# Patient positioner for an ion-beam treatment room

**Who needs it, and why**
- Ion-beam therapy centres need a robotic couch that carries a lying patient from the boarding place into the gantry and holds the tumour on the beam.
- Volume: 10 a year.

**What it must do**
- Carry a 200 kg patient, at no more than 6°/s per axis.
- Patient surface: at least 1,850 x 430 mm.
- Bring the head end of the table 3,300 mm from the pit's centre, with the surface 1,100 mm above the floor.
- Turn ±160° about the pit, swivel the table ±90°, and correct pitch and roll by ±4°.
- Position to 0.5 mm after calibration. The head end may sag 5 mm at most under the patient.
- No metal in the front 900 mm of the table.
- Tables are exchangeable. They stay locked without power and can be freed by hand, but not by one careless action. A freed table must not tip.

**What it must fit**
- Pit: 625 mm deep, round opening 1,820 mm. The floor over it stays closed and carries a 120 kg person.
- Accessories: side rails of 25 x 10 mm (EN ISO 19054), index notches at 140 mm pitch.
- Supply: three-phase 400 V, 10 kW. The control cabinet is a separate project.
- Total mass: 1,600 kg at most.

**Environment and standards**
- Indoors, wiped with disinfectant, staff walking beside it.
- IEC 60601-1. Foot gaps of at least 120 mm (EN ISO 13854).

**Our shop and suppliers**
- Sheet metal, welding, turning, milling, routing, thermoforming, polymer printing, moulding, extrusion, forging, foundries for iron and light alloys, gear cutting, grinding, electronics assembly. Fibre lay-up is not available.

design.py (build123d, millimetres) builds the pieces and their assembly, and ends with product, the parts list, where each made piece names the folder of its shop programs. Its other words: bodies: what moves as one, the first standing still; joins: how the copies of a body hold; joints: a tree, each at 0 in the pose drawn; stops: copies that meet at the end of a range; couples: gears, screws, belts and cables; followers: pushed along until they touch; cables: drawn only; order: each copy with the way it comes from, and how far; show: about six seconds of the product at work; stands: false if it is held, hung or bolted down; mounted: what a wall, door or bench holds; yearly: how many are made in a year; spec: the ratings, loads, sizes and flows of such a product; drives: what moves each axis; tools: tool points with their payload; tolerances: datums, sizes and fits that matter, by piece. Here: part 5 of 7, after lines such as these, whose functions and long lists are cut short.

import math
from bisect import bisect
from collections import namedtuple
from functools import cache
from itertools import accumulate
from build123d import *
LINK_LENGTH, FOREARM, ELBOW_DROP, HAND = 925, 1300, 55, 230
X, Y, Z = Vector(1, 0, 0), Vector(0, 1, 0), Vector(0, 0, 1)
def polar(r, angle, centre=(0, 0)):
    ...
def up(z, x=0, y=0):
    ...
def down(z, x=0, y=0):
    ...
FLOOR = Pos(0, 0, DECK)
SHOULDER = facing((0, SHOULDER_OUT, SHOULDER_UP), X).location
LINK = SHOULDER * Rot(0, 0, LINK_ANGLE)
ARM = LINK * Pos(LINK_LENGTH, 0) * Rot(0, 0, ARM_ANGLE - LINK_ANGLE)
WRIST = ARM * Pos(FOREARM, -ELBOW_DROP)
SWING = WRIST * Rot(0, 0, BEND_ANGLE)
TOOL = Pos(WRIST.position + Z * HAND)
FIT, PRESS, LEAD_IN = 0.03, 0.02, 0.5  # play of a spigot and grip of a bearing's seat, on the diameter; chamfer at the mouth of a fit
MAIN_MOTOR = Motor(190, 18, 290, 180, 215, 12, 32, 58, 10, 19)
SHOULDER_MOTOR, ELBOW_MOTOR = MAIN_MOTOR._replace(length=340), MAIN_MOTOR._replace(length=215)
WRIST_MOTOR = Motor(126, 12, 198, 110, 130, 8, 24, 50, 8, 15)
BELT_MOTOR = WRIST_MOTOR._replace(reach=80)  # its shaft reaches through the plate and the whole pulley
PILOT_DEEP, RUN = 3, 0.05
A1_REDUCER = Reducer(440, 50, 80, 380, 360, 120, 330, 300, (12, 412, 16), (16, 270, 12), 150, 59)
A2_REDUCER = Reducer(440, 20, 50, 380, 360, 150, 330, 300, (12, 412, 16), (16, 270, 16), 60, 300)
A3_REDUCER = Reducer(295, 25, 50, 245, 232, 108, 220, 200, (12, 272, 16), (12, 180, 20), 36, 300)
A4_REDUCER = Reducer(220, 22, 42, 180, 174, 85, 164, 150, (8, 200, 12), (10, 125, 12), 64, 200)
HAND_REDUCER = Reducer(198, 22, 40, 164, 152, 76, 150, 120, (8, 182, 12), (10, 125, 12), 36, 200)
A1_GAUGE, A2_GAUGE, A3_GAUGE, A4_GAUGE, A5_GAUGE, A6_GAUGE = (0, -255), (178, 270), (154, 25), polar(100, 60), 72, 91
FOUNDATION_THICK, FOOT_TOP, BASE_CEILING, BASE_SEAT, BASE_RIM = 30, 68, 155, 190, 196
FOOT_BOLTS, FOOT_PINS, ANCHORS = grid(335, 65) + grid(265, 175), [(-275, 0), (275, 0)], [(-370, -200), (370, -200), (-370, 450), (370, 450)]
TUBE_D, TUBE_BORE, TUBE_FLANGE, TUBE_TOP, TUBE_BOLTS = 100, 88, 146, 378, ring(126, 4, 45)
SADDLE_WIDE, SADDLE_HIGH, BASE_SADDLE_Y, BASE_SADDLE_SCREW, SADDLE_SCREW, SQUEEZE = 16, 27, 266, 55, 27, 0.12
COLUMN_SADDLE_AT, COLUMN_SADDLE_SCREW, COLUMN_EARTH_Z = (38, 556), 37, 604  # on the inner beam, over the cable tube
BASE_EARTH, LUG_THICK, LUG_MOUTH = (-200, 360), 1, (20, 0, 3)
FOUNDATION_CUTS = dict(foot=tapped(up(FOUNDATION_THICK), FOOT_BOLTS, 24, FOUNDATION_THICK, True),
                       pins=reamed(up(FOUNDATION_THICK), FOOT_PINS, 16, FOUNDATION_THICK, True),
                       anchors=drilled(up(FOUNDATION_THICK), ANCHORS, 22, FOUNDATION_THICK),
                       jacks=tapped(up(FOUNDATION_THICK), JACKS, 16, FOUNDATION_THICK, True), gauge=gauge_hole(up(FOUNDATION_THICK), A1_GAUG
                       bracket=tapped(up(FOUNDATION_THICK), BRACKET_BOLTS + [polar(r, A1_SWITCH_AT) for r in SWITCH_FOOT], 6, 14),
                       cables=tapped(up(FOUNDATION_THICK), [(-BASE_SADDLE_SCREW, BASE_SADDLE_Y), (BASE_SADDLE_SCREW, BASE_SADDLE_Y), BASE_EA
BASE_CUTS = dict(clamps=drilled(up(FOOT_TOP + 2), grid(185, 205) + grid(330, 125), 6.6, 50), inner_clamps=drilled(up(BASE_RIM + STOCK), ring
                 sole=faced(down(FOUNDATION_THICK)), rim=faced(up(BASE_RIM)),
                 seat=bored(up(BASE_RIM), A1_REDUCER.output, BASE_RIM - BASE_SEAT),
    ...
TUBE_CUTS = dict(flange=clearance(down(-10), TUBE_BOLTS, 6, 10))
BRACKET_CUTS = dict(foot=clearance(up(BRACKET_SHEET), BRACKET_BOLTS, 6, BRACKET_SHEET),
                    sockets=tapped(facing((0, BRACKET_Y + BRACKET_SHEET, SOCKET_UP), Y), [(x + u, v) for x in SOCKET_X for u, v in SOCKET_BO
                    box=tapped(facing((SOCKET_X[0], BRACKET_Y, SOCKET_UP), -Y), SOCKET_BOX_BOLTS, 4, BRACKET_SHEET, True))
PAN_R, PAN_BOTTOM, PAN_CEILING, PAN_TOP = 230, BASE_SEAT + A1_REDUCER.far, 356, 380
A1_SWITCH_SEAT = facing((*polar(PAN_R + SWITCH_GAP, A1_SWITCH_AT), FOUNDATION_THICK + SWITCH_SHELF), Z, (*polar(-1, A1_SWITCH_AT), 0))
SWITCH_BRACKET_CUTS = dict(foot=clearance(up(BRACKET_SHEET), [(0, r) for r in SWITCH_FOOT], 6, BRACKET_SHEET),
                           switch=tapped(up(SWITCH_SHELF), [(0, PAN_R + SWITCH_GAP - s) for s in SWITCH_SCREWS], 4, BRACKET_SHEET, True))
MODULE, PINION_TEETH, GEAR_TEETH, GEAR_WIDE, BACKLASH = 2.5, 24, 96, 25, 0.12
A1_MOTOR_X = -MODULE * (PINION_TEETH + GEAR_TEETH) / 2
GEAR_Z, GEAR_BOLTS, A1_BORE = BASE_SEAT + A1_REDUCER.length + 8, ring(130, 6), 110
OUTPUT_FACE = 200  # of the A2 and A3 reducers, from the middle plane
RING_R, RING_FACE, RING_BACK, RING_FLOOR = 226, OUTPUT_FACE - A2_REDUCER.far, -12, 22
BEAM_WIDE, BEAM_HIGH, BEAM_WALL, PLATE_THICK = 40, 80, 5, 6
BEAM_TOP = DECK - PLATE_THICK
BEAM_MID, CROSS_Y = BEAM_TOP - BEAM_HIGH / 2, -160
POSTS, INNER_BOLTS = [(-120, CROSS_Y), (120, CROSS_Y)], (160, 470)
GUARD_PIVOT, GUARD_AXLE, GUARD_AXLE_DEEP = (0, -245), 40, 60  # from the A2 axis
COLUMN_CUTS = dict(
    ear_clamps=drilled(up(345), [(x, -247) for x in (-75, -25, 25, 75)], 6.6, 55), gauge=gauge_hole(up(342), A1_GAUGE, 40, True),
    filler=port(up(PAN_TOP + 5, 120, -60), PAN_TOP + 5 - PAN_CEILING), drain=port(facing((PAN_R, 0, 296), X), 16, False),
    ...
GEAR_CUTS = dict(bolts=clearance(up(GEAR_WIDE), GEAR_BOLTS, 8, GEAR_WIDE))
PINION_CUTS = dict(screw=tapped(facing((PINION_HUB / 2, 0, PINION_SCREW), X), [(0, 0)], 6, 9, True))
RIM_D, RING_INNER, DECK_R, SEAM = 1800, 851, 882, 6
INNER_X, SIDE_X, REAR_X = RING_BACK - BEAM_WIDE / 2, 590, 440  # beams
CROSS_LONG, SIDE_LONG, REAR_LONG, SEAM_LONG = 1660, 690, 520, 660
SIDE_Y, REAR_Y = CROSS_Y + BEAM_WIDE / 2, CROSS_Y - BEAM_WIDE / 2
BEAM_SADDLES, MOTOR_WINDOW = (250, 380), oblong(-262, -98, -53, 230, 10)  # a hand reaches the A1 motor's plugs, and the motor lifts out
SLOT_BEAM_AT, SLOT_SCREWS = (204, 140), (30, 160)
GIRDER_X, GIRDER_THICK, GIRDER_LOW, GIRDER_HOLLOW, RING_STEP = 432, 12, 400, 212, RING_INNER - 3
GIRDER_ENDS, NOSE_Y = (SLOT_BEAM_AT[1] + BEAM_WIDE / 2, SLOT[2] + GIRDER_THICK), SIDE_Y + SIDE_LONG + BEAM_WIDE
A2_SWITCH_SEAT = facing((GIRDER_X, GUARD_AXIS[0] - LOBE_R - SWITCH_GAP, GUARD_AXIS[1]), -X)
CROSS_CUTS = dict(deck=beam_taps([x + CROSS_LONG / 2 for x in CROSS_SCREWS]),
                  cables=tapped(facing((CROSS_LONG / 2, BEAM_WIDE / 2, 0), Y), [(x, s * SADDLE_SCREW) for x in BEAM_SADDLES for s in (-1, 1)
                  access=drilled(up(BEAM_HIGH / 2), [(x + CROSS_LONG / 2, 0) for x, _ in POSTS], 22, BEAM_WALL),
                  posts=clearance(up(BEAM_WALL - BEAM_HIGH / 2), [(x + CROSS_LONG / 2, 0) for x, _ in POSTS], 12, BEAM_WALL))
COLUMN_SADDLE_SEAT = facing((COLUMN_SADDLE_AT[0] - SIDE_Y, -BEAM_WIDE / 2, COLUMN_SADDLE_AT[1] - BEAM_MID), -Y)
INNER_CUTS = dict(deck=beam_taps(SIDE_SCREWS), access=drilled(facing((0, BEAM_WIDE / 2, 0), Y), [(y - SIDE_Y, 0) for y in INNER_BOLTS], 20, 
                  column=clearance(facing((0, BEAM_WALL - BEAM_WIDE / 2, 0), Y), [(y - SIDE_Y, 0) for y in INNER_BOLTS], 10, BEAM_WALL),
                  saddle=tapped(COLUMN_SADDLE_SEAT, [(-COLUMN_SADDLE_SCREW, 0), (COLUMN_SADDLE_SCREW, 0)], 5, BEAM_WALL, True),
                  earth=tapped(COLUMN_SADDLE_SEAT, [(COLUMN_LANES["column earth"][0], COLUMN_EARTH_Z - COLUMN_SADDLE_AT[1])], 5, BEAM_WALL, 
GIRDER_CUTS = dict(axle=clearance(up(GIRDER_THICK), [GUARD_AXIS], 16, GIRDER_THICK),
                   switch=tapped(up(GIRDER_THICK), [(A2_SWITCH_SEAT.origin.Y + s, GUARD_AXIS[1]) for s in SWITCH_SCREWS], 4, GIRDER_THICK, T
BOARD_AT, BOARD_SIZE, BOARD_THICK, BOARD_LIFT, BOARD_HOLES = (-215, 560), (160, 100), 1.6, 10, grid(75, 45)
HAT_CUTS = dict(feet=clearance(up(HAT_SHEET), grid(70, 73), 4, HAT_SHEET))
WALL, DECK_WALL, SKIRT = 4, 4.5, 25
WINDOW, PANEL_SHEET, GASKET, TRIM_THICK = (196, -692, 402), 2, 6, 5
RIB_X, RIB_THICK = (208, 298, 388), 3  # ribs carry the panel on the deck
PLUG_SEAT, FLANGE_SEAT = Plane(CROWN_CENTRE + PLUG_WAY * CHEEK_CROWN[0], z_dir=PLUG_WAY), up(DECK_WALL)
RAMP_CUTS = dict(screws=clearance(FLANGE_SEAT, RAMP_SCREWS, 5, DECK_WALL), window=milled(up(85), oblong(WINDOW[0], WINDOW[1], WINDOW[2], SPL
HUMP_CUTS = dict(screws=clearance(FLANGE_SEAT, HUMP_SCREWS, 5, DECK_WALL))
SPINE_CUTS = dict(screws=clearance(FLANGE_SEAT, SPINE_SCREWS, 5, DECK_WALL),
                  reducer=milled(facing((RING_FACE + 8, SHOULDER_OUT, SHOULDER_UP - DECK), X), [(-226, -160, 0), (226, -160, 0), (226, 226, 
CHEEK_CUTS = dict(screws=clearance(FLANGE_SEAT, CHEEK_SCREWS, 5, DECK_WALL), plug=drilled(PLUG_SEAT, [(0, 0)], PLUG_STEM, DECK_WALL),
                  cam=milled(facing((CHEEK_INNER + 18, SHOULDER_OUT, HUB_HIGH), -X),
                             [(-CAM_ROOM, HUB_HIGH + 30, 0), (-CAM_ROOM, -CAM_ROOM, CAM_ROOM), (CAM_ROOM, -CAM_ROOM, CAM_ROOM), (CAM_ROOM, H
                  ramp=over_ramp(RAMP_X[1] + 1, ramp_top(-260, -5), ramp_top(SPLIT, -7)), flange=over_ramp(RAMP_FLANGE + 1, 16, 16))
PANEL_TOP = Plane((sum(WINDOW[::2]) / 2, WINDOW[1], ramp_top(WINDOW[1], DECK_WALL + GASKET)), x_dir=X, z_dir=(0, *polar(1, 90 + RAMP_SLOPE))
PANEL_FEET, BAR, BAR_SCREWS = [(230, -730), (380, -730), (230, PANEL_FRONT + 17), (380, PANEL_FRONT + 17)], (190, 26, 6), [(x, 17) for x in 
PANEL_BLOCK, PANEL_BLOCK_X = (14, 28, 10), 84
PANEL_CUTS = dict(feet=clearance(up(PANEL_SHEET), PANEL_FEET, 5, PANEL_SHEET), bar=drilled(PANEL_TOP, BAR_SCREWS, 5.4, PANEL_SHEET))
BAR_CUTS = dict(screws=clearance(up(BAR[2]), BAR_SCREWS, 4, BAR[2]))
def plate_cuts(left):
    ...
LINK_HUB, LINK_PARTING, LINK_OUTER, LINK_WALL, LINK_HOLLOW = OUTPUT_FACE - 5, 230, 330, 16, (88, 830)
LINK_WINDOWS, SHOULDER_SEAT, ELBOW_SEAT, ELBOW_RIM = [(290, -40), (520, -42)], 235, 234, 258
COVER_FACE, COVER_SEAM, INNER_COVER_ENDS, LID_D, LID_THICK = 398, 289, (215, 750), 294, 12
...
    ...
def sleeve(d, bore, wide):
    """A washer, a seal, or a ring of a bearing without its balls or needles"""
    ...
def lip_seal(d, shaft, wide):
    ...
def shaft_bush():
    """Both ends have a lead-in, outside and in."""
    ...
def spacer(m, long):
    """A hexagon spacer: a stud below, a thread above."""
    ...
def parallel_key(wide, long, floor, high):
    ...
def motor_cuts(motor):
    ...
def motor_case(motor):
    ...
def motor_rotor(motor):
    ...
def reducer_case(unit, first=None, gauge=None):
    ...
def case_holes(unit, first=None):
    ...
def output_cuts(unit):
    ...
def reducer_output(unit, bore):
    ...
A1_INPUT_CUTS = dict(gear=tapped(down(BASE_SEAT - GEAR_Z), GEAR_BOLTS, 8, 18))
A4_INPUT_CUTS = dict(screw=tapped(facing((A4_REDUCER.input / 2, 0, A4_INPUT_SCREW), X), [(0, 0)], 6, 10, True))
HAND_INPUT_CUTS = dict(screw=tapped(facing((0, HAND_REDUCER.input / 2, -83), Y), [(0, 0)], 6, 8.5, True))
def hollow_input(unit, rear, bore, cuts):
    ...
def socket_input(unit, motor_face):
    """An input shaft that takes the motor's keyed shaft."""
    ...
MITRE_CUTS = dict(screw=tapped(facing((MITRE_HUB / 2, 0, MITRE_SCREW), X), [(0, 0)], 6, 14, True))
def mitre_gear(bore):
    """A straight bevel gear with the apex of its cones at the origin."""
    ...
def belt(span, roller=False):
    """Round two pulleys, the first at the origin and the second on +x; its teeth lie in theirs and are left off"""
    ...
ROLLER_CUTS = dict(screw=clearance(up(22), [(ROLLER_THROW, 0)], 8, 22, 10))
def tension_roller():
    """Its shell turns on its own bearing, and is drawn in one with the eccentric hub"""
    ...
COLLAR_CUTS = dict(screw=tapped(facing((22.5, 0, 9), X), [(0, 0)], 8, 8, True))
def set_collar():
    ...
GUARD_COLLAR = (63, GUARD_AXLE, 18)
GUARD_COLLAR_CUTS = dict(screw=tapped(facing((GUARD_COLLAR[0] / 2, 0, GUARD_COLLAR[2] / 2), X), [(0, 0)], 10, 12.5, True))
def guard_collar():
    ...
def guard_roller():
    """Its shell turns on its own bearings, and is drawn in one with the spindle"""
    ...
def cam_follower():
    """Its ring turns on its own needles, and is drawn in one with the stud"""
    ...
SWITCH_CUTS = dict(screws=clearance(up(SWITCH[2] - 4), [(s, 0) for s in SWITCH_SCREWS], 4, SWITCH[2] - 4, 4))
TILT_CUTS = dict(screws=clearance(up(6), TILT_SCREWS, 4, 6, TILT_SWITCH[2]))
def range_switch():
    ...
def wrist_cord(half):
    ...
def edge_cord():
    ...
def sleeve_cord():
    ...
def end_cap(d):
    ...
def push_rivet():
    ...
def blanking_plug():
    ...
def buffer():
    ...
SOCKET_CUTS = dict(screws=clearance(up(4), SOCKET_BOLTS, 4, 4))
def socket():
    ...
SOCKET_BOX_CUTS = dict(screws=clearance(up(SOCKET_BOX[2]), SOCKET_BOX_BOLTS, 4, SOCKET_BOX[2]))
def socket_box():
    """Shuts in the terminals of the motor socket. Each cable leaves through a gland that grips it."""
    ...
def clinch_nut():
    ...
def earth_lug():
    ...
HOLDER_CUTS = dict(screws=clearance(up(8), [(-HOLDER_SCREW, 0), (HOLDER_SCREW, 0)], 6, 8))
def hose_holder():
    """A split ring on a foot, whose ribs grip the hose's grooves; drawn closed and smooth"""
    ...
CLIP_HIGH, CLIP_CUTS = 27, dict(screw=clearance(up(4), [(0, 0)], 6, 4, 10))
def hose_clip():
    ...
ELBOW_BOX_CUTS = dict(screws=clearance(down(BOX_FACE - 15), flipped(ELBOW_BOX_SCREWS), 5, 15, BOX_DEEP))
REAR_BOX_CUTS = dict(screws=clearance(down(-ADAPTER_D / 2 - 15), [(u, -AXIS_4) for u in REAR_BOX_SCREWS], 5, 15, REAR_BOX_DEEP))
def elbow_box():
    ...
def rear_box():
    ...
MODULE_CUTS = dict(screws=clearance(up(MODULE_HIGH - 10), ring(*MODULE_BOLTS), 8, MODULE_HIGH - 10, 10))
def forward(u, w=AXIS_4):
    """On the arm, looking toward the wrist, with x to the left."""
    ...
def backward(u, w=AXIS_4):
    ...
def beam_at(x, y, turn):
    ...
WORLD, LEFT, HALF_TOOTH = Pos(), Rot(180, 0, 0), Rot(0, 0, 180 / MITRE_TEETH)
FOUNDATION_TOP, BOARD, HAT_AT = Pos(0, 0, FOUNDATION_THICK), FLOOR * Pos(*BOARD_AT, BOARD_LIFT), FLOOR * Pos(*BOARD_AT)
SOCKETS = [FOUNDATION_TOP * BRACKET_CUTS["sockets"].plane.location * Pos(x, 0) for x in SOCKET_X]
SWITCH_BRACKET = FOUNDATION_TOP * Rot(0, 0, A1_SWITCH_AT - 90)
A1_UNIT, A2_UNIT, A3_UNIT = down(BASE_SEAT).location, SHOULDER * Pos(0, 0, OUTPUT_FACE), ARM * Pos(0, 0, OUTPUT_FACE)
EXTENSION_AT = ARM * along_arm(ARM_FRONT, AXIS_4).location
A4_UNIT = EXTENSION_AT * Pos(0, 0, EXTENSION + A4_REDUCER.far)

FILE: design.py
A5_UNIT, A6_UNIT = SWING * down(-A5_OUTPUT).location, SWING * along_arm(A6_OUTPUT, 0).location
A1_MOTOR, A2_MOTOR = Plane((A1_MOTOR_X, 0, PAN_TOP), Y, -Z).location, SHOULDER * Pos(0, 0, RING_BACK) * Rot(0, 0, 180)
A3_MOTOR = ARM * Pos(0, 0, PAD_FACE) * Rot(0, 0, 90)
A4_MOTOR, A5_MOTOR, A6_MOTOR = forward(MOTOR_FACE, MOTOR_LEVELS["A4"]), forward(MOTOR_FACE, MOTOR_LEVELS["A5"]), forward(ARM_REAR - ADAPTER_LONG)
PINION_AT = Pos(A1_MOTOR_X, 0, GEAR_Z - 1) * Rot(0, 0, 180 / PINION_TEETH)
A4_PULLEY, A5_PULLEY = backward(A4_PULLEY_AT), forward(A5_PULLEY_AT)
A4_MOTOR_PULLEY, A5_MOTOR_PULLEY = forward(A4_MOTOR_PULLEY_AT, MOTOR_LEVELS["A4"]), forward(A5_PULLEY_AT, MOTOR_LEVELS["A5"])
COUPLING_ON, A4_INPUT = forward(COUPLING_AT), A4_UNIT * Rot(0, 0, -90)
TUBE_KEYS = [forward(u) * Pos(size[0] / 2 - TUBE_KEY[3], 0) for size, places in ((OUTER_TUBE, OUTER_KEYS), (MIDDLE_TUBE, MIDDLE_KEYS)) for u in places.values()]
SET_COLLAR = backward(FOREARM + CASE_REAR + 4)
# shafts of the wrist, from the apex of their gears outward
A5_DRIVER, A6_DRIVER = backward(FOREARM + APEX["A5"]), forward(FOREARM + APEX["A6"])
A5_CARTRIDGE, A6_CARTRIDGE = WRIST * Pos(APEX["A5"], 0) * LEFT, WRIST * Pos(APEX["A6"], 0)
A5_CROSS, A6_CROSS, A6_KNEE = A5_CARTRIDGE * HALF_TOOTH, A6_CARTRIDGE * HALF_TOOTH, SWING * HALF_TOOTH
A5_INPUT, A6_INPUT = WRIST * LEFT, SWING * along_arm(0, 0).location
WRIST_SHAFTS, PULLEY_SEAT = [A5_CROSS, A5_INPUT, A6_CROSS, A6_KNEE, A6_INPUT], Pos(0, 0, CARTRIDGE_END)
BEARING_SEATS = [Pos(0, 0, MITRE_BACK), Pos(0, 0, CARTRIDGE_END - 12)]
SHAFT_BEARINGS = [c * seat for c in (A5_CARTRIDGE, A6_CARTRIDGE, SWING) for seat in BEARING_SEATS] + [A6_DRIVER * BEARING_SEATS[0]]
SHAFT_SEALS = [place * Pos(0, 0, z - SHAFT_SEAL[2]) for place, z in (*((c, SEAL_SHOULDER) for c in (A5_CARTRIDGE, A6_CARTRIDGE, SWING)), (A5_INPUT, A5_OUTPUT))]
SHAFT_KEY_SEATS = [place * Pos(0, 0, z) for place in WRIST_SHAFTS for z in SHAFT_KEYS] + [forward(INNER_KEYS["front"])]
GUIDE_SEATS = [Pos(0, 0, PULLEY_HUB - GUIDE_THICK), Pos(0, 0, PULLEY_HUB + PULLEY_WIDE)]
SIDES = [WRIST, WRIST * LEFT]
CHEEKS = [side * Pos(0, 0, FORK_INNER) for side in SIDES]
COUPLER, SUBFRAME_AT, TABLE = TOOL * Pos(0, 0, POST_TOP), TOOL * Pos(0, 0, SUBFRAME_Z), TOOL * Pos(0, 0, TABLE_Z)
MODULES_AT, GUIDE_PIN_AT = [TOOL * Pos(*p, COUPLER_TOP) for p in MODULES], SUBFRAME_AT * Pos(0, 0, PIN_SEAT)
TILT = COUPLER * COUPLER_CUTS["tilt"].plane.location

GRIP_FORK, GRIP_AXIS, POCKET_AT = COUPLER * Pos(*GRIP_PIVOT), TOOL * Pos(*GRIP_PIVOT, GRIP_Z), TOOL * Plane.YZ.offset(COUPLER_SIDE).location
GRIP_BAR_AT, CATCH_BLOCK, CATCH = GRIP_AXIS * Pos(0, 0, -GRIP_BAR[1] / 2), TOOL * Pos(0, CATCH_Y), TOOL * Pos(CATCH_X, CATCH_Y, CATCH_JAW[0])
LID_AT, SKIN_AT = LINK * Pos(*ELBOW, COVER_FACE), TABLE * Pos(0, 0, SHELL_HIGH)
FACINGS = [ARM * Pos(HOOD_SEAM, 0, s * (PANEL_FACE + GLUE)) * Rot(0, -s * HOOD_SLOPE, 0) * Pos(-HOOD_SEAM, 0, min(s, 0) * FACING_THICK) for s in (1, -1)]
BUFFERS, BOSSES = [on(ARM, stop_cuts(end)["buffer"])[0] for end in ("rear", "front")], on(LINK, LINK_CUTS["stops"])
BEAM_FRONT, QUARTER = beam_at(-CROSS_LONG / 2, CROSS_Y, 0) * CROSS_CUTS["cables"].plane.location, Rot(0, 0, 90)
INNER_BEAM = beam_at(INNER_X, SIDE_Y, 90)
BASE_SADDLE, COLUMN_SADDLE = FOUNDATION_TOP * Pos(0, BASE_SADDLE_Y), INNER_BEAM * COLUMN_SADDLE_SEAT.location
SADDLES = [BEAM_FRONT * Pos(x, 0) * QUARTER for x in BEAM_SADDLES] + [LINK * Pos(*p, LINK_OUTER) * QUARTER for p in LINK_SADDLES]
EARTHS = {"base": FOUNDATION_TOP * Pos(*BASE_EARTH), "column": on(INNER_BEAM, INNER_CUTS["earth"])[0] * Rot(0, 0, -90),
          "link": LINK * Pos(*LINK_EARTH, LINK_OUTER) * Rot(0, 0, 180), "arm": on(ARM, ARM_CUTS["earth"])[0] * Rot(0, 0, 180)}
HOLDER, CLIP = LINK * Pos(*HOLDER_AT, ELBOW_SEAT) * Rot(0, 0, HOSE_WAY + 90), on(ARM, shell_cuts(-1)["forearm"])[0]
ROLLERS = [cheek_at * Pos(APEX[drive] / 2, ROLLER_Y, FORK_THICK) for cheek_at, drive in zip(CHEEKS, ("A6", "A5"))]
GUARD, SOCKET_BACK = SHOULDER * Pos(*GUARD_PIVOT), FOUNDATION_TOP * BRACKET_CUTS["box"].plane.location
GUARD_INSIDE, HUB_AT = GUARD * Pos(0, 0, GUARD_ARMS[0] + GUARD_ARM), GUARD * Pos(0, 0, GUARD_AXLE_ENDS[1] - END_FLOAT - GUARD_HUB[2])
AXLE_COLLAR, LEVER, CAM = HUB_AT * Pos(0, 0, -END_FLOAT - GUARD_COLLAR[2]), GUARD * Pos(0, 0, LEVER_FACE), LINK * Pos(0, 0, CAM_FACE)
GIRDER, VANE, SWITCHES = Plane.YZ.offset(GIRDER_X).location, LINK * Pos(0, 0, OUTPUT_FACE - VANE_THICK), [A2_SWITCH_SEAT.location, ARM * A3_SWITCH_SEAT.location, A1_SWITCH_SEAT.location]
LID_NUT_AT = LINK * Pos(*LID_NUT, COVER_FACE - WALL) * LEFT
GUARD_FACES = [GUARD * Pos(0, 0, GUARD_ARMS[0]), GUARD * Pos(0, 0, GUARD_ARMS[1] + GUARD_ARM)]
FITTING = TOOL * Pos(*HOSE_ENTRY, COUPLER_FLOOR) * Rot(0, 0, HOSE_ENTRY_ANGLE - 90) * LEFT
TABLE_BEAMS, TABLE_SIDES = [TABLE * Pos(s * BEAM_X, 0, CORE_Z) for s in (-1, 1)], [Rot(0, 0, 180), Rot(0, 0, 0)]
STAND_OFFS = [p for place, s in zip(TABLE_BEAMS, (-1, 1)) for p in on(place, TABLE_BEAM_CUTS[f"rails {s}"])]
RAILS = [TABLE * Pos(0, RAIL_Y, RAIL_Z) * side * Pos(RAIL_X, 0) for side in TABLE_SIDES]
RIVETS = [on(ARM, hole)[0] for hole in rivet_cuts().values()]

# ---------------------------------------------------------------- fasteners
# Cap screws are of class 12.9, and those of the reducers are torqued to 70 % of yield: by friction the outputs of A2, A3, and A4 or A5 then hold 37, 16 and 4.7 kN m.
# Screws that bear on a plastic cover, a cable clamp or an earth lug have a wave washer. Set screws, the cam follower, and the screws of gear, rollers, cam, switches and stops, go in with thread lock.
Fastener = namedtuple("Fastener", "body kind m long places washer finish", defaults=(None, None))
CAP, BUTTON, SUNK, HEX, GRUB, PLUG, SPACER = "ISO4762", "ISO7380", "ISO10642", "ISO4017", "ISO4026", "DIN906", "hexagon spacer"
WAVE, FLAT, SMALL, END_WASHER = "DIN137", "ISO7089", "ISO7092", (24, 8.4, 2)
WHITE, BLUE, CAST_WHITE, BRIGHT = "#eeeee6 paint", "#8ea2c8 paint", "#e4e4da paint", "zinc steel"
WASHERS = {(WAVE, 5): (10, 5.3, 0.5), (WAVE, 6): (12, 6.4, 0.5), (FLAT, 6): (12, 6.4, 1.6), (SMALL, 8): (15, 8.4, 1.6), (FLAT, 10): (20, 10.5, 2), (FLAT, 12): (24, 13, 2.5), (FLAT, 16): (30, 17, 3)}


def grub(body_name, frame, feature, tip, long=8):
    """A set screw whose tip stands at a radius."""
    plane = feature.plane
    return Fastener(body_name, GRUB, feature.d, long, on(frame, feature, tip + long - plane.origin.dot(plane.z_dir)))


def plugs(body_name, frame, cuts):
    return Fastener(body_name, PLUG, 14, 10, [p for name in ("filler", "drain") for p in on(frame, cuts[name], -1.5)])


def plate_screws(frame):
    return Fastener("arm", CAP, 6, 30, [frame * Pos(*p) * LEFT for p in PLATE_BOLTS], FLAT)


def pulley_grub(body_name, frame, bore, tip):
    return grub(body_name, frame, pulley_cuts(bore)["screw"], tip, 12)


def motor_screws(body_name, frame, motor, long):
    return Fastener(body_name, CAP, motor.screw, long, on(frame, motor_cuts(motor)["flange"]))


def case_screws(body_name, frame, unit, long, first=None):
    return Fastener(body_name, CAP, unit.case_bolts[0], long, on(frame, case_holes(unit, first)))


KEY_TOP, HOOD_TAPS = KEY[0] + KEY[2], [p for side in ("left", "right") for p in on(A6_MOTOR, motor_cuts(WRIST_MOTOR)[side])]
OUTER_KEY_TOP, MIDDLE_KEY_TOP = (size[0] / 2 + TUBE_KEY[2] - TUBE_KEY[3] for size in (OUTER_TUBE, MIDDLE_TUBE))
FASTENERS = {
    "Levelling screw": Fastener("base", GRUB, 16, FOUNDATION_THICK, on(WORLD, FOUNDATION_CUTS["jacks"])),
    "Foot bolt": Fastener("base", HEX, 24, 65, on(WORLD, BASE_CUTS["foot"])),
    "A1 output screw": Fastener("base", CAP, 16, 60, on(WORLD, BASE_CUTS["carrier"])),
    "Tube screw": Fastener("base", CAP, 6, 20, on(Pos(0, 0, BASE_CEILING), TUBE_CUTS["flange"])),
    "Bracket screw": Fastener("base", CAP, 6, 16, on(FOUNDATION_TOP, BRACKET_CUTS["foot"]) + on(SWITCH_BRACKET, SWITCH_BRACKET_CUTS["foot"])),
    "A1 switch screw": Fastener("base", CAP, 4, 16, on(SWITCHES[2], SWITCH_CUTS["screws"])),
    "Socket screw": Fastener("base", CAP, 4, 10, [p for s in SOCKETS for p in on(s, SOCKET_CUTS["screws"])]),
    "Socket box screw": Fastener("base", CAP, 4, 45, on(SOCKET_BACK, SOCKET_BOX_CUTS["screws"])),
    "Base saddle screw": Fastener("base", CAP, 5, 35, on(BASE_SADDLE, saddle_holes(BASE_SADDLE_SCREW)), WAVE),
    "Base earth screw": Fastener("base", CAP, 5, 10, [EARTHS["base"] * Pos(0, 0, LUG_THICK)], WAVE),
    "A1 case screw": case_screws("column", A1_UNIT, A1_REDUCER, 55),
    "Column plug": plugs("column", WORLD, COLUMN_CUTS),
    "Gear screw": Fastener("A1 gear", CAP, 8, 40, on(Pos(0, 0, GEAR_Z), GEAR_CUTS["bolts"])),
    "Pinion set screw": grub("A1 rotor", PINION_AT, PINION_CUTS["screw"], MAIN_MOTOR.key_top, 6),
    "A1 motor screw": motor_screws("column", A1_MOTOR, MAIN_MOTOR, 30),
    "A2 case screw": case_screws("column", A2_UNIT, A2_REDUCER, 55),
    "A2 motor screw": motor_screws("column", A2_MOTOR, MAIN_MOTOR, 35),
    "Post screw": Fastener("column", CAP, 12, 180, on(beam_at(-CROSS_LONG / 2, CROSS_Y, 0), CROSS_CUTS["posts"])),
    "Beam screw with thread lock": Fastener("column", CAP, 10, 25, on(INNER_BEAM, INNER_CUTS["column"])),
    "Beam saddle screw": Fastener("column", CAP, 5, 35, [p for s in SADDLES[:2] for p in on(s, saddle_holes(SADDLE_SCREW))], WAVE),
    "Column saddle screw": Fastener("column", CAP, 5, 35, on(COLUMN_SADDLE, saddle_holes(COLUMN_SADDLE_SCREW)), WAVE),
    "Beam earth screw": Fastener("column", CAP, 5, 10, [EARTHS["column"] * Pos(0, 0, LUG_THICK)], WAVE),
    "Left deck screw": Fastener("column", SUNK, 5, 12, on(FLOOR, plate_cuts(True)["beams"])),
    "Right deck screw": Fastener("column", SUNK, 5, 12, on(FLOOR, plate_cuts(False)["beams"])),
    "Board spacer": Fastener("column", SPACER, 3, BOARD_LIFT, on(FLOOR, plate_cuts(True)["board"])),
    "Board screw": Fastener("column", CAP, 3, 6, [BOARD * Pos(*p, BOARD_THICK) for p in BOARD_HOLES]),
    "Board cover screw": Fastener("column", CAP, 4, 6, on(HAT_AT, HAT_CUTS["feet"])),
    "Panel screw": Fastener("column", BUTTON, 5, 8, on(FLOOR, PANEL_CUTS["feet"])),
    "Bar screw": Fastener("column", BUTTON, 4, 10, on(FLOOR * PANEL_TOP.location, BAR_CUTS["screws"])),
    "Pedestal screw": Fastener("column", BUTTON, 5, 10, [p for cuts in (RAMP_CUTS, HUMP_CUTS, SPINE_CUTS, CHEEK_CUTS) for p in on(FLOOR, cuts["screws"])], WAVE),
    "A2 output screw": Fastener("link", CAP, 16, 60, on(LINK, LINK_CUTS["a2"]), FLAT),
    "A3 output screw": Fastener("link", CAP, 12, 55, on(LINK, LINK_CUTS["a3"]), FLAT),
    "A3 outer screw": Fastener("link", CAP, 8, 50, on(LINK, LINK_CUTS["a3_outer"]), SMALL, BRIGHT),
    "Stop boss screw": Fastener("link", CAP, 16, 60, [p * Pos(0, 0, STOP_GRIP) for p in BOSSES]),
    "Link saddle screw": Fastener("link", CAP, 5, 35, [p for s in SADDLES[2:] for p in on(s, saddle_holes(SADDLE_SCREW))], WAVE),
    "Link earth screw": Fastener("link", CAP, 5, 10, [EARTHS["link"] * Pos(0, 0, LUG_THICK)], WAVE),
    "Holder screw": Fastener("link", CAP, 6, 20, on(HOLDER, HOLDER_CUTS["screws"]), WAVE),
    "Inner cover screw": Fastener("link", BUTTON, 5, 12, on(LINK, INNER_COVER_CUTS["screws"]), WAVE),
    "Guard roller screw": Fastener("guard", BUTTON, 6, 16, [GUARD_FACES[0] * Pos(*GUARD_ROLLER_AT) * LEFT, GUARD_FACES[1] * Pos(*GUARD_ROLLER_AT)]),
    "Axle screw": Fastener("column", CAP, 16, 40, on(GIRDER, GIRDER_CUTS["axle"]), FLAT),
    "Cam screw": Fastener("link", SUNK, 10, 100, on(CAM, CAM_CUTS["posts"])),
    "Vane screw": Fastener("link", BUTTON, 5, 12, on(VANE, VANE_CUTS["screws"])),
    "A2 switch screw": Fastener("column", CAP, 4, 16, on(SWITCHES[0], SWITCH_CUTS["screws"])),
    "A3 switch screw": Fastener("arm", CAP, 4, 16, on(SWITCHES[1], SWITCH_CUTS["screws"])),
    "Guard collar set screw": grub("column", AXLE_COLLAR, GUARD_COLLAR_CUTS["screw"], GUARD_AXLE / 2, 12),
    "Guard screw": Fastener("guard", BUTTON, 5, 10, [p for f in GUARD_CUTS.values() for p in on(GUARD, f)], WAVE),
    "Lid spacer": Fastener("link", SPACER, 6, COVER_FACE - WALL - ELBOW_SEAT, on(LINK, LINK_CUTS["lid"])),
    "Cover spacer": Fastener("link", SPACER, 6, COVER_FACE - WALL - LINK_OUTER, on(LINK, LINK_CUTS["cover"])),
    "Lid screw": Fastener("link", CAP, 6, 20, on(LID_AT, LID_CUTS["screws"]), WAVE, BRIGHT),
    "Link cover screw": Fastener("link", BUTTON, 6, 12, on(LINK, LINK_COVER_CUTS["posts"]), WAVE),
    "A3 case screw": case_screws("arm", A3_UNIT, A3_REDUCER, 45, 0)._replace(finish=CAST_WHITE),
    "A3 motor screw": motor_screws("arm", A3_MOTOR, MAIN_MOTOR, 35),
    "Stop screw": Fastener("arm", CAP, 12, 50, [p for end in STOP_ANGLE for k in (1, 2) for p in on(ARM, stop_cuts(end)[f"bolts {k}"])], finish=CAST_WHITE),
    "Stop bar screw": Fastener("arm", BUTTON, 6, 10, [p for end in STOP_ANGLE for p in on(ARM, stop_cuts(end)["heads"])], finish=CAST_WHITE),
    "Extension screw": Fastener("arm", CAP, 10, 45, on(EXTENSION_AT, EXTENSION_CUTS["arm"])),
    "A4 case screw": case_screws("arm", A4_UNIT, A4_REDUCER, 35),
    "A4 motor screw": motor_screws("arm", A4_MOTOR, WRIST_MOTOR, 25),
    "A5 motor screw": motor_screws("arm", A5_MOTOR, WRIST_MOTOR, 25),
    "A6 motor screw": motor_screws("arm", A6_MOTOR, WRIST_MOTOR, 110),
    "A4 plate screw": plate_screws(A4_MOTOR),
    "A5 plate screw": plate_screws(A5_MOTOR),
    "Shell screw": Fastener("arm", BUTTON, 6, 16, [p for side in (1, -1) for p in on(ARM, shell_cuts(side)["panel"])], WAVE, BRIGHT),
    "Forearm screw": Fastener("arm", BUTTON, 6, 12, on(ARM, shell_cuts(1)["forearm"]), WAVE, BRIGHT),
    "Clip screw": Fastener("arm", BUTTON, 6, 16, on(CLIP, CLIP_CUTS["screw"]), WAVE),
    "Top spacer": Fastener("arm", SPACER, 6, TOP_SPACER, on(A5_MOTOR, motor_cuts(WRIST_MOTOR)["top"])),
    "Corner screw": Fastener("arm", BUTTON, 6, 12, [p for side in (1, -1) for p in on(ARM, shell_cuts(side)["corner"])], WAVE, BRIGHT),
    "Arm earth screw": Fastener("arm", CAP, 5, 12, [EARTHS["arm"] * Pos(0, 0, LUG_THICK)], WAVE),
    "Box bar screw": Fastener("arm", CAP, 6, 20, on(ARM, BOX_BAR_CUTS["lugs"])),
    "Elbow box screw": Fastener("arm", CAP, 5, 20, on(ARM, ELBOW_BOX_CUTS["screws"])),
    "Rear box screw": Fastener("arm", CAP, 5, 25, on(ARM, REAR_BOX_CUTS["screws"])),
    "Short hood spacer": Fastener("arm", SPACER, 6, HOOD_SPACERS[0], HOOD_TAPS[::2]),
    "Long hood spacer": Fastener("arm", SPACER, 6, HOOD_SPACERS[1], HOOD_TAPS[1::2]),
    "Hood screw": Fastener("arm", BUTTON, 6, 12, [p for f in HOOD_CUTS.values() if f.kind == "drill" for p in on(ARM, f)], WAVE, BRIGHT),
    "Elbow cover screw": Fastener("arm", CAP, 6, 20, [ARM * Pos(*p, LUG_FACE + 8) for p in LUGS], WAVE),
    "Cap screw": Fastener("arm", CAP, 6, 20, on(ARM, CAP_CUTS["screws"]), WAVE),
    "A4 motor pulley set screw": pulley_grub("A4 rotor", A4_MOTOR_PULLEY, WRIST_MOTOR.shaft, WRIST_MOTOR.key_top),
    "A5 motor pulley set screw": pulley_grub("A5 rotor", A5_MOTOR_PULLEY, WRIST_MOTOR.shaft, WRIST_MOTOR.key_top),
    "A4 pulley set screw": pulley_grub("A4 shaft", A4_PULLEY, OUTER_TUBE[0], OUTER_KEY_TOP),
    "A5 pulley set screw": pulley_grub("A5 shaft", A5_PULLEY, MIDDLE_TUBE[0], MIDDLE_KEY_TOP),
    "A4 input set screw": grub("A4 shaft", A4_INPUT, A4_INPUT_CUTS["screw"], OUTER_KEY_TOP, 6),
    "Collar set screw": grub("A5 shaft", SET_COLLAR, COLLAR_CUTS["screw"], MIDDLE_TUBE[0] / 2),
    "Coupling motor set screw": grub("A6 shaft", COUPLING_ON, COUPLING_CUTS["motor"], WRIST_MOTOR.shaft / 2, 10),
    "A5 driver set screw": grub("A5 shaft", A5_DRIVER, MITRE_CUTS["screw"], MIDDLE_KEY_TOP, 6),
    "A6 driver set screw": grub("A6 shaft", A6_DRIVER, MITRE_CUTS["screw"], KEY_TOP, 10),
    "Shaft end screw": Fastener("A6 shaft", CAP, 8, 20, on(forward(INNER_SHAFT[2]), INNER_SHAFT_CUTS["end"], END_WASHER[2])),
    "A5 cross gear set screw": grub("A5 cross", A5_CROSS, MITRE_CUTS["screw"], KEY_TOP, 10),
    "A6 cross gear set screw": grub("A6 cross", A6_CROSS, MITRE_CUTS["screw"], KEY_TOP, 10),
    "A6 knee gear set screw": grub("A6 knee", A6_KNEE, MITRE_CUTS["screw"], KEY_TOP, 10),
    "A6 input gear set screw": grub("A6 input", A6_INPUT, MITRE_CUTS["screw"], KEY_TOP, 10),
    "A5 cross pulley set screw": pulley_grub("A5 cross", A5_CROSS * PULLEY_SEAT, INNER_SHAFT[0], KEY_TOP),
    "A5 input pulley set screw": pulley_grub("A5 input", A5_INPUT * PULLEY_SEAT, INNER_SHAFT[0], KEY_TOP),
    "A6 cross pulley set screw": pulley_grub("A6 cross", A6_CROSS * PULLEY_SEAT, INNER_SHAFT[0], KEY_TOP),
    "A6 knee pulley set screw": pulley_grub("A6 knee", A6_KNEE * PULLEY_SEAT, INNER_SHAFT[0], KEY_TOP),
    "A5 input set screw": grub("A5 input", A5_INPUT * Pos(0, 0, A5_OUTPUT), HAND_INPUT_CUTS["screw"], INNER_SHAFT[0] / 2),

    "A6 input set screw": grub("A6 input", A6_UNIT, HAND_INPUT_CUTS["screw"], INNER_SHAFT[0] / 2),
    "A4 output screw": Fastener("wrist", CAP, 10, 100, on(A4_UNIT, output_cuts(A4_REDUCER)["bolts"])),
    "Cartridge screw": Fastener("wrist", CAP, 6, 25, [p for c in (A5_CARTRIDGE, A6_CARTRIDGE) for p in on(c, CARTRIDGE_CUTS["bolts"])]),
    "Nose screw": Fastener("wrist", CAP, 6, 20, on(A6_DRIVER, NOSE_CUTS["bolts"])),
    "Wrist plug": plugs("wrist", WRIST, CASE_CUTS),
    "Right fork screw": Fastener("wrist", CAP, 10, 35, on(CHEEKS[0], fork_cuts("A6")["case"])),
    "Left fork screw": Fastener("wrist", CAP, 10, 35, on(CHEEKS[1], fork_cuts("A5")["case"])),
    "A5 output screw": Fastener("wrist", CAP, 10, 30, on(CHEEKS[1], fork_cuts("A5")["output"]), FLAT),
    "Roller screw": Fastener("wrist", CAP, 8, 35, [p for roller in ROLLERS for p in on(roller, ROLLER_CUTS["screw"])]),
    "Wrist cover screw": Fastener("wrist", CAP, 5, 16, [p for side in SIDES for p in on(side, cover_holes(COLLAR_SCREWS + COVER_SCREWS))], WAVE),
    "Knee screw": Fastener("swing", CAP, 6, 25, on(SWING, CARTRIDGE_CUTS["bolts"])),
    "Swing plug": plugs("swing", SWING, SWING_CUTS),
    "A5 case screw": case_screws("swing", A5_UNIT, HAND_REDUCER, 35),
    "A6 case screw": case_screws("swing", A6_UNIT, HAND_REDUCER, 35),
    "Tray screw": Fastener("swing", CAP, 5, 20, [p for f in TRAY_CUTS.values() for p in on(TOOL, f)], WAVE),
    "Flange screw": Fastener("table", CAP, 10, 40, on(TOOL, FLANGE_CUTS["output"])),
    "Coupler screw": Fastener("table", CAP, 10, 160, on(COUPLER, COUPLER_CUTS["post"])),
    "Module screw": Fastener("table", CAP, 8, 45, [p for m in MODULES_AT for p in on(m, MODULE_CUTS["screws"])]),
    "Coupler spacer": Fastener("table", SPACER, 6, POST_TOP - COUPLER_FLOOR - WALL, on(COUPLER, COUPLER_CUTS["cover"])),
    "Coupler cover screw": Fastener("table", BUTTON, 6, 12, on(TOOL, COUPLER_COVER_CUTS["posts"]), WAVE),
    "Grip fork screw": Fastener("table", CAP, 6, 35, on(GRIP_FORK, GRIP_FORK_CUTS["screws"])),
    "Tilt switch screw": Fastener("table", CAP, 4, 16, on(TILT, TILT_CUTS["screws"])),
    "Pocket screw": Fastener("table", BUTTON, 5, 12, on(POCKET_AT, POCKET_CUTS["screws"]), WAVE),
    "Catch screw": Fastener("table", CAP, 6, 35, on(CATCH_BLOCK, CATCH_CUTS["screws"])),
    "Guide pin screw": Fastener("table", SUNK, 8, 25, on(GUIDE_PIN_AT, GUIDE_PIN_CUTS["screws"])),
    "Keel screw": Fastener("table", CAP, 10, 65, on(TABLE, KEEL_CUTS["screws"])),
    "Stud screw": Fastener("table", CAP, 12, 25, on(SUBFRAME_AT, SUBFRAME_CUTS["studs"])),
    "Table screw": Fastener("table", CAP, 10, 55, on(SUBFRAME_AT, SUBFRAME_CUTS["table"])),
    "Rail screw": Fastener("table", SUNK, 8, 110, [p for rail in RAILS for p in on(rail, RAIL_CUTS["screws"])]),
}


def fasteners(name):
    f = FASTENERS[name]
    part, lift = spacer(f.m, f.long) if f.kind == SPACER else screw(f.kind, f.m, f.long), WASHERS[f.washer, f.m][2] if f.washer else 0
    return [place * Pos(0, 0, lift) * part for place in f.places]


def washer_of(name):
    return name.replace("screw", "washer")


def washers(name):
    f = FASTENERS[name]
    part = sleeve(*WASHERS[f.washer, f.m])
    return [place * part for place in f.places]


if __name__ == "__main__":
    wrist_case, belt_rotor = motor_case(WRIST_MOTOR), motor_rotor(BELT_MOTOR)
    hand_case, hand_output = reducer_case(HAND_REDUCER, gauge=(0, -A6_GAUGE)), reducer_output(HAND_REDUCER, SHAFT_SEAL[0])
    hand_input, small_mitre = hollow_input(HAND_REDUCER, -90, INNER_SHAFT[0], HAND_INPUT_CUTS), mitre_gear(INNER_SHAFT[0])
    assembly = Compound(children=[
        WORLD * make_foundation_plate(),  # Foundation plate-1
        WORLD * make_base(),  # Base-1
        *[Pos(*p, FOUNDATION_THICK - 20) * dowel(16, 40) for p in FOOT_PINS],  # Foot pin
        Pos(0, 0, BASE_CEILING) * make_cable_tube(),  # Cable tube-1
        *[mouth.location * make_tube_liner() for mouth in (down(BASE_CEILING + TUBE_PROFILE[0][1]), up(TUBE_TOP))],  # Tube liner
        FOUNDATION_TOP * make_socket_bracket(),  # Socket bracket-1
        SWITCH_BRACKET * make_switch_bracket(),  # Switch bracket-1
        SOCKETS[0] * socket(),  # Motor socket-1
        SOCKETS[1] * socket(),  # Data socket-1
        SOCKET_BACK * socket_box(),  # Socket box-1
        BASE_SADDLE * make_base_saddle(),  # Base saddle-1
        COLUMN_SADDLE * make_column_saddle(),  # Column saddle-1
        *[place * make_harness_saddle() for place in SADDLES],  # Harness saddle
        *[place * earth_lug() for place in EARTHS.values()],  # Earth lug
        A1_UNIT * reducer_output(A1_REDUCER, A1_BORE),  # A1 reducer output-1
        A1_UNIT * reducer_case(A1_REDUCER),  # A1 reducer case-1
        A1_UNIT * hollow_input(A1_REDUCER, BASE_SEAT - GEAR_Z, A1_BORE, A1_INPUT_CUTS),  # A1 reducer input-1
        Pos(0, 0, GEAR_Z) * make_centre_gear(),  # Centre gear-1
        WORLD * make_column(),  # Column-1
        Pos(0, 0, PAN_CEILING) * lip_seal(120, TUBE_D, 12),  # Lip seal-1
        A1_MOTOR * motor_case(MAIN_MOTOR),  # A1 motor-1
        Pos(0, 0, PAN_TOP - GEAR_Z + 1) * PINION_AT * LEFT * motor_rotor(MAIN_MOTOR),  # A1 motor rotor-1
        PINION_AT * make_pinion(),  # Pinion-1
        A2_UNIT * reducer_case(A2_REDUCER, gauge=polar(*A2_GAUGE)),  # A2 reducer case-1
        LINK * Pos(0, 0, OUTPUT_FACE) * reducer_output(A2_REDUCER, 40),  # A2 reducer output-1
        A2_UNIT * Rot(0, 0, 180) * socket_input(A2_REDUCER, RING_BACK - OUTPUT_FACE),  # A2 reducer input-1
        A2_MOTOR * motor_case(SHOULDER_MOTOR),  # A2 motor-1
        A2_MOTOR * motor_rotor(SHOULDER_MOTOR),  # A2 motor rotor-1
        *[Pos(*p, PAN_TOP) * make_deck_post() for p in POSTS],  # Deck post
        beam_at(-CROSS_LONG / 2, CROSS_Y, 0) * make_cross_beam(),  # Cross beam-1
        INNER_BEAM * make_inner_beam(),  # Inner beam-1
        *[beam_at(x, SIDE_Y, 90) * make_side_beam() for x in (-SIDE_X, SIDE_X)],  # Side beam
        *[beam_at(x, REAR_Y, -90) * make_rear_beam() for x in (-REAR_X, REAR_X)],  # Rear beam
        *[beam_at(x, REAR_Y, -90) * make_seam_beam() for x in (INNER_X, -INNER_X)],  # Seam beam
        beam_at(*SLOT_BEAM_AT, 0) * make_slot_beam(),  # Slot beam-1
        beam_at(-SIDE_X - BEAM_WIDE / 2, SIDE_Y + SIDE_LONG + BEAM_WIDE / 2, 0) * make_front_beam(),  # Front beam-1
        beam_at(INNER_X, NOSE_Y, 90) * make_nose_beam(),  # Nose beam-1
        GIRDER * make_slot_girder(),  # Slot girder-1
        Plane.XZ.offset(-GIRDER_ENDS[1]).location * make_sill(),  # Sill-1
        FLOOR * make_left_deck_plate(),  # Left deck plate-1
        FLOOR * make_right_deck_plate(),  # Right deck plate-1
        FLOOR * Pos(0, 2 - DECK_R) * make_deck_seal(),  # Deck seal-1
        *[Pos(0, 0, BEAM_TOP) * Rot(0, 0, a) * make_deck_ring() for a in range(0, 360, 90)],  # Deck ring
        *[FLOOR * Rot(0, 0, a) * make_rim_strip() for a in range(0, 360, 90)],  # Rim strip
        BOARD * make_resolver_board(),  # Resolver board-1
        HAT_AT * make_board_cover(),  # Board cover-1
        FLOOR * make_slot_panel(),  # Slot panel-1
        *[FLOOR * Plane.YZ.offset(x).location * make_panel_rib() for x in RIB_X],  # Panel rib
        *[place * LEFT * clinch_nut() for place in on(FLOOR, PANEL_CUTS["bar"], -PANEL_SHEET)],  # Clinch nut
        FLOOR * PANEL_TOP.location * make_panel_bar(),  # Panel bar-1
        *[FLOOR * PANEL_TOP.location * Pos(x, BAR[1] + 5) * make_panel_trim() for x in (-97, 97)],  # Panel trim
        *[FLOOR * PANEL_TOP.location * Pos(s * PANEL_BLOCK_X, BAR[1] + 5) * make_panel_block() for s in (-1, 1)],  # Panel block
        FLOOR * make_ramp_cover(),  # Ramp cover-1
        FLOOR * make_hump_cover(),  # Hump cover-1
        FLOOR * make_spine_cover(),  # Spine cover-1
        FLOOR * SPINE_WALL.location * make_spine_trim(),  # Spine trim-1
        FLOOR * make_cheek_cover(),  # Cheek cover-1
        FLOOR * CHEEK_WALL.offset(-TRIM_THICK).location * make_cheek_trim(),  # Cheek trim-1
        FLOOR * PLUG_SEAT.location * blanking_plug(),  # Blanking plug-1
        LINK * make_link_arm(),  # Link arm-1
        *[place * make_stop_boss() for place in BOSSES],  # Stop boss
        HOLDER * hose_holder(),  # Hose holder-1
        LINK * make_link_cover(),  # Link cover-1
        LINK * make_inner_link_cover(),  # Inner link cover-1
        LID_AT * make_link_lid(),  # Link lid-1
        LID_NUT_AT * sleeve(*WASHERS[FLAT, 6]),  # Lid nut washer-1
        LID_NUT_AT * Pos(0, 0, WASHERS[FLAT, 6][2]) * nut(6, 10, 5.2),  # Lid nut-1
        GUARD * Pos(0, 0, GUARD_AXLE_ENDS[0]) * make_guard_axle(),  # Guard axle-1
        AXLE_COLLAR * guard_collar(),  # Guard collar-1
        GUARD * Pos(0, 0, GUARD_AXLE_ENDS[1]) * sleeve(*AXLE_SHIM),  # Axle shim-1
        GUARD * make_slot_guard(),  # Slot guard-1
        GUARD * GUARD_PAD_SEAT.location * make_guard_pad(),  # Guard pad-1
        HUB_AT * make_guard_hub(),  # Guard hub-1
        *[GUARD * Pos(0, 0, z) * make_guard_arm() for z in GUARD_ARMS],  # Guard arm
        *[HUB_AT * Pos(0, 0, z) * sleeve(GUARD_BUSH[0] + 2 * PRESS, GUARD_AXLE + RUN, GUARD_BUSH[1]) for z in (0, GUARD_HUB[2] - GUARD_BUSH[1])],  # Guard bush
        GUARD_INSIDE * Pos(*GUARD_ROLLER_AT) * guard_roller(),  # Guard roller-1
        LEVER * make_guard_lever(),  # Guard lever-1
        on(LEVER, LEVER_CUTS["follower"])[0] * cam_follower(),  # Cam follower-1
        CAM * make_guard_cam(),  # Guard cam-1
        *[place * make_cam_post() for place in on(LINK, LINK_CUTS["cam"])],  # Cam post
        VANE * make_range_vane(),  # Range vane-1
        *[place * range_switch() for place in SWITCHES],  # Range switch
        LINK * Pos(*ELBOW, OUTPUT_FACE) * reducer_output(A3_REDUCER, 30),  # A3 reducer output-1
        A3_UNIT * reducer_case(A3_REDUCER, 0),  # A3 reducer case-1
        A3_UNIT * Rot(0, 0, 90) * socket_input(A3_REDUCER, PAD_FACE - OUTPUT_FACE),  # A3 reducer input-1
        ARM * make_arm_housing(),  # Arm housing-1
        A3_MOTOR * motor_case(ELBOW_MOTOR),  # A3 motor-1
        A3_MOTOR * motor_rotor(ELBOW_MOTOR),  # A3 motor rotor-1
        ARM * make_rear_stop_block(),  # Rear stop block-1
        ARM * make_front_stop_block(),  # Front stop block-1
        *[place * buffer() for place in BUFFERS],  # Buffer
        EXTENSION_AT * make_forearm_extension(),  # Forearm extension-1
        EXTENSION_AT * Pos(*EXTENSION_PINS[0], -12.5) * dowel(10, 24),  # Extension pin-1
        EXTENSION_AT * Pos(*EXTENSION_PINS[1], -12.5) * diamond_pin(10, 24),  # Diamond pin-1
        A4_UNIT * reducer_case(A4_REDUCER, gauge=A4_GAUGE),  # A4 reducer case-1
        A4_UNIT * reducer_output(A4_REDUCER, 50),  # A4 reducer output-1
        A4_INPUT * hollow_input(A4_REDUCER, -105, OUTER_TUBE[0], A4_INPUT_CUTS),  # A4 reducer input-1
        A4_MOTOR * wrist_case,  # A4 motor-1
        A4_MOTOR * belt_rotor,  # A4 motor rotor-1
        A5_MOTOR * wrist_case,  # A5 motor-1
        A5_MOTOR * belt_rotor,  # A5 motor rotor-1
        A6_MOTOR * wrist_case,  # A6 motor-1
        A6_MOTOR * Rot(0, 0, 180) * motor_rotor(WRIST_MOTOR),  # A6 motor rotor-1
        *[place * make_motor_plate() for place in (A4_MOTOR, A5_MOTOR)],  # Motor plate
        backward(ARM_REAR) * make_motor_adapter(),  # Motor adapter-1
        COUPLING_ON * make_coupling(),  # Coupling-1
        *[place * make_motor_pulley() for place in (A4_MOTOR_PULLEY, A5_MOTOR_PULLEY)],  # Motor pulley
        A4_PULLEY * make_a4_pulley(),  # A4 pulley-1
        A5_PULLEY * make_a5_pulley(),  # A5 pulley-1
        A4_MOTOR_PULLEY * Rot(0, 0, 90) * belt(AXIS_4 - MOTOR_LEVELS["A4"]),  # A4 motor belt-1
        A5_PULLEY * Rot(0, 0, 90) * belt(MOTOR_LEVELS["A5"] - AXIS_4),  # A5 motor belt-1
        forward(OUTER_TUBE[2]) * make_a4_drive_tube(),  # A4 drive tube-1
        forward(MIDDLE_TUBE[2]) * make_a5_drive_tube(),  # A5 drive tube-1
        forward(INNER_SHAFT[2]) * make_a6_drive_shaft(),  # A6 drive shaft-1
        *[forward(u) * sleeve(OUTER_NEEDLES[0], MIDDLE_TUBE[0] + RUN, OUTER_NEEDLES[1]) for u in (OUTER_TUBE[2], OUTER_TUBE[3] - NEEDLE_DEEP)],  # Outer needle bearing
        forward(MIDDLE_TUBE[2]) * sleeve(INNER_NEEDLES[0], INNER_SHAFT[0] + RUN, INNER_NEEDLES[1]),  # Inner needle bearing-1
        backward(MIDDLE_TUBE[3]) * lip_seal(*TUBE_SEAL),  # Tube seal-1
        *[place * shaft_bush() for place in (backward(MIDDLE_TUBE[2] + BUSH_DEEP), forward(MIDDLE_TUBE[3] - BUSH_DEEP))],  # Inner bush

        *[place * parallel_key(*TUBE_KEY[:2], 0, TUBE_KEY[2]) for place in TUBE_KEYS],  # Tube key
        forward(INNER_KEYS["rear"]) * parallel_key(*COUPLING_KEY[:2], INNER_SHAFT[0] / 2 - COUPLING_KEY[3], COUPLING_KEY[2]),  # Coupling key-1
        A5_DRIVER * Pos(0, 0, MITRE_BACK) * make_gear_spacer(),  # Gear spacer-1
        A6_DRIVER * make_nose_cartridge(),  # Nose cartridge-1
        on(forward(INNER_SHAFT[2]), INNER_SHAFT_CUTS["end"])[0] * sleeve(*END_WASHER),  # Shaft end washer-1
        *[place * sleeve(55, 38.1, 13) for place in (backward(A5_PULLEY_AT), SET_COLLAR * LEFT)],  # Tube bearing outer ring
        *[place * sleeve(38, 30, 13) for place in (backward(A5_PULLEY_AT), SET_COLLAR * LEFT)],  # Tube bearing inner ring
        SET_COLLAR * set_collar(),  # Set collar-1
        ARM * make_box_bar(),  # Box bar-1
        ARM * elbow_box(),  # Elbow junction box-1
        ARM * rear_box(),  # Rear junction box-1
        CLIP * hose_clip(),  # Hose clip-1
        ARM * make_right_arm_shell(),  # Right arm shell-1
        ARM * Pos(0, 0, PANEL_FACE) * make_elbow_trim(),  # Elbow trim-1
        ARM * make_left_arm_shell(),  # Left arm shell-1
        ARM * make_forearm_seal(),  # Forearm seal-1
        ARM * make_motor_hood(),  # Motor hood-1
        *[place * push_rivet() for place in RIVETS],  # Hood rivet
        *[place * make_upper_hood_facing() for place in FACINGS],  # Upper hood facing
        *[place * make_lower_hood_facing() for place in FACINGS],  # Lower hood facing
        ARM * Rot(0, 0, ELBOW_TURN) * make_elbow_cover(),  # Elbow cover-1
        ARM * make_motor_cap(),  # Motor cap-1
        WRIST * make_wrist_housing(),  # Wrist housing-1
        A6_DRIVER * Pos(0, 0, NOSE_END - LEAD_IN) * end_cap(NOSE_BORE),  # End cap-1
        *[cheek_at * Pos(*FORK_PIN[0], -12.5) * dowel(10, 40) for cheek_at in CHEEKS],  # Fork pin
        CHEEKS[0] * make_right_fork_cheek(),  # Right fork cheek-1
        CHEEKS[1] * make_left_fork_cheek(),  # Left fork cheek-1
        CHEEKS[0] * sleeve(95, 68.1, 18),  # Trunnion bearing outer ring-1
        CHEEKS[0] * sleeve(68, 60, 18),  # Trunnion bearing inner ring-1
        *[place * make_bearing_cartridge() for place in (A5_CARTRIDGE, A6_CARTRIDGE, SWING)],  # Bearing cartridge
        *[place * sleeve(42, 27.1, 12) for place in SHAFT_BEARINGS],  # Shaft bearing outer ring
        *[place * sleeve(27, 20, 12) for place in SHAFT_BEARINGS],  # Shaft bearing inner ring
        *[place * lip_seal(*SHAFT_SEAL) for place in SHAFT_SEALS],  # Shaft seal
        *[place * make_wrist_shaft() for place in WRIST_SHAFTS],  # Wrist shaft
        *[place * parallel_key(*KEY, KEY[0]) for place in SHAFT_KEY_SEATS],  # Key
        A5_DRIVER * mitre_gear(MIDDLE_TUBE[0]),  # A5 driver gear-1
        *[place * small_mitre for place in (A5_CROSS, A6_DRIVER, A6_CROSS, A6_KNEE, A6_INPUT)],  # Mitre gear
        *[place * PULLEY_SEAT * make_wrist_pulley() for place in WRIST_SHAFTS[:4]],  # Wrist pulley
        *[p * seat * make_belt_guide() for p in (A4_MOTOR_PULLEY, A5_MOTOR_PULLEY, A5_CROSS * PULLEY_SEAT, A6_CROSS * PULLEY_SEAT) for seat in GUIDE_SEATS],  # Belt guide
        A5_CARTRIDGE * PULLEY_SEAT * belt(-APEX["A5"], roller=True),  # A5 wrist belt-1
        A6_CARTRIDGE * PULLEY_SEAT * belt(-APEX["A6"], roller=True),  # A6 wrist belt-1
        *[place * tension_roller() for place in ROLLERS],  # Tension roller
        *[side * make_wrist_cover() for side in SIDES],  # Wrist cover
        *[side * make_wrist_collar() for side in SIDES],  # Wrist collar
        *[WRIST * Rot(0, 0, WRIST_BOSS[1]) * side * make_wrist_boss() for side in (WORLD, LEFT)],  # Wrist boss
        *[side * edge_cord() for side in SIDES],  # Wrist trim
        WRIST * wrist_cord(BEAD),  # Wrist bead-1
        SWING * make_swing_body(),  # Swing body-1
        A5_UNIT * hand_case,  # A5 reducer case-1
        A5_INPUT * Pos(0, 0, A5_OUTPUT) * hand_output,  # A5 reducer output-1
        A5_INPUT * Pos(0, 0, A5_OUTPUT) * hand_input,  # A5 reducer input-1
        A6_UNIT * hand_case,  # A6 reducer case-1
        A6_UNIT * hand_output,  # A6 reducer output-1
        A6_UNIT * hand_input,  # A6 reducer input-1
        A6_UNIT * end_cap(SHAFT_SEAL[0]),  # Output cap-1
        TOOL * make_tool_flange(),  # Tool flange-1
        TOOL * Pos(*FLANGE_PIN[0], -12) * dowel(10, 24),  # Flange pin-1
        TOOL * make_adapter_post(),  # Adapter post-1
        COUPLER * Pos(*FLANGE_PIN[0], -12) * dowel(10, 24),  # Post pin-1
        TOOL * Rot(0, 0, TRAY_TURN) * make_hose_tray(),  # Hose tray-1
        TOOL * make_tray_wing(),  # Tray wing-1
        TOOL * sleeve_cord(),  # Sleeve trim-1
        TOOL * HOSE_HOOD.location * make_hose_hood(),  # Hose hood-1
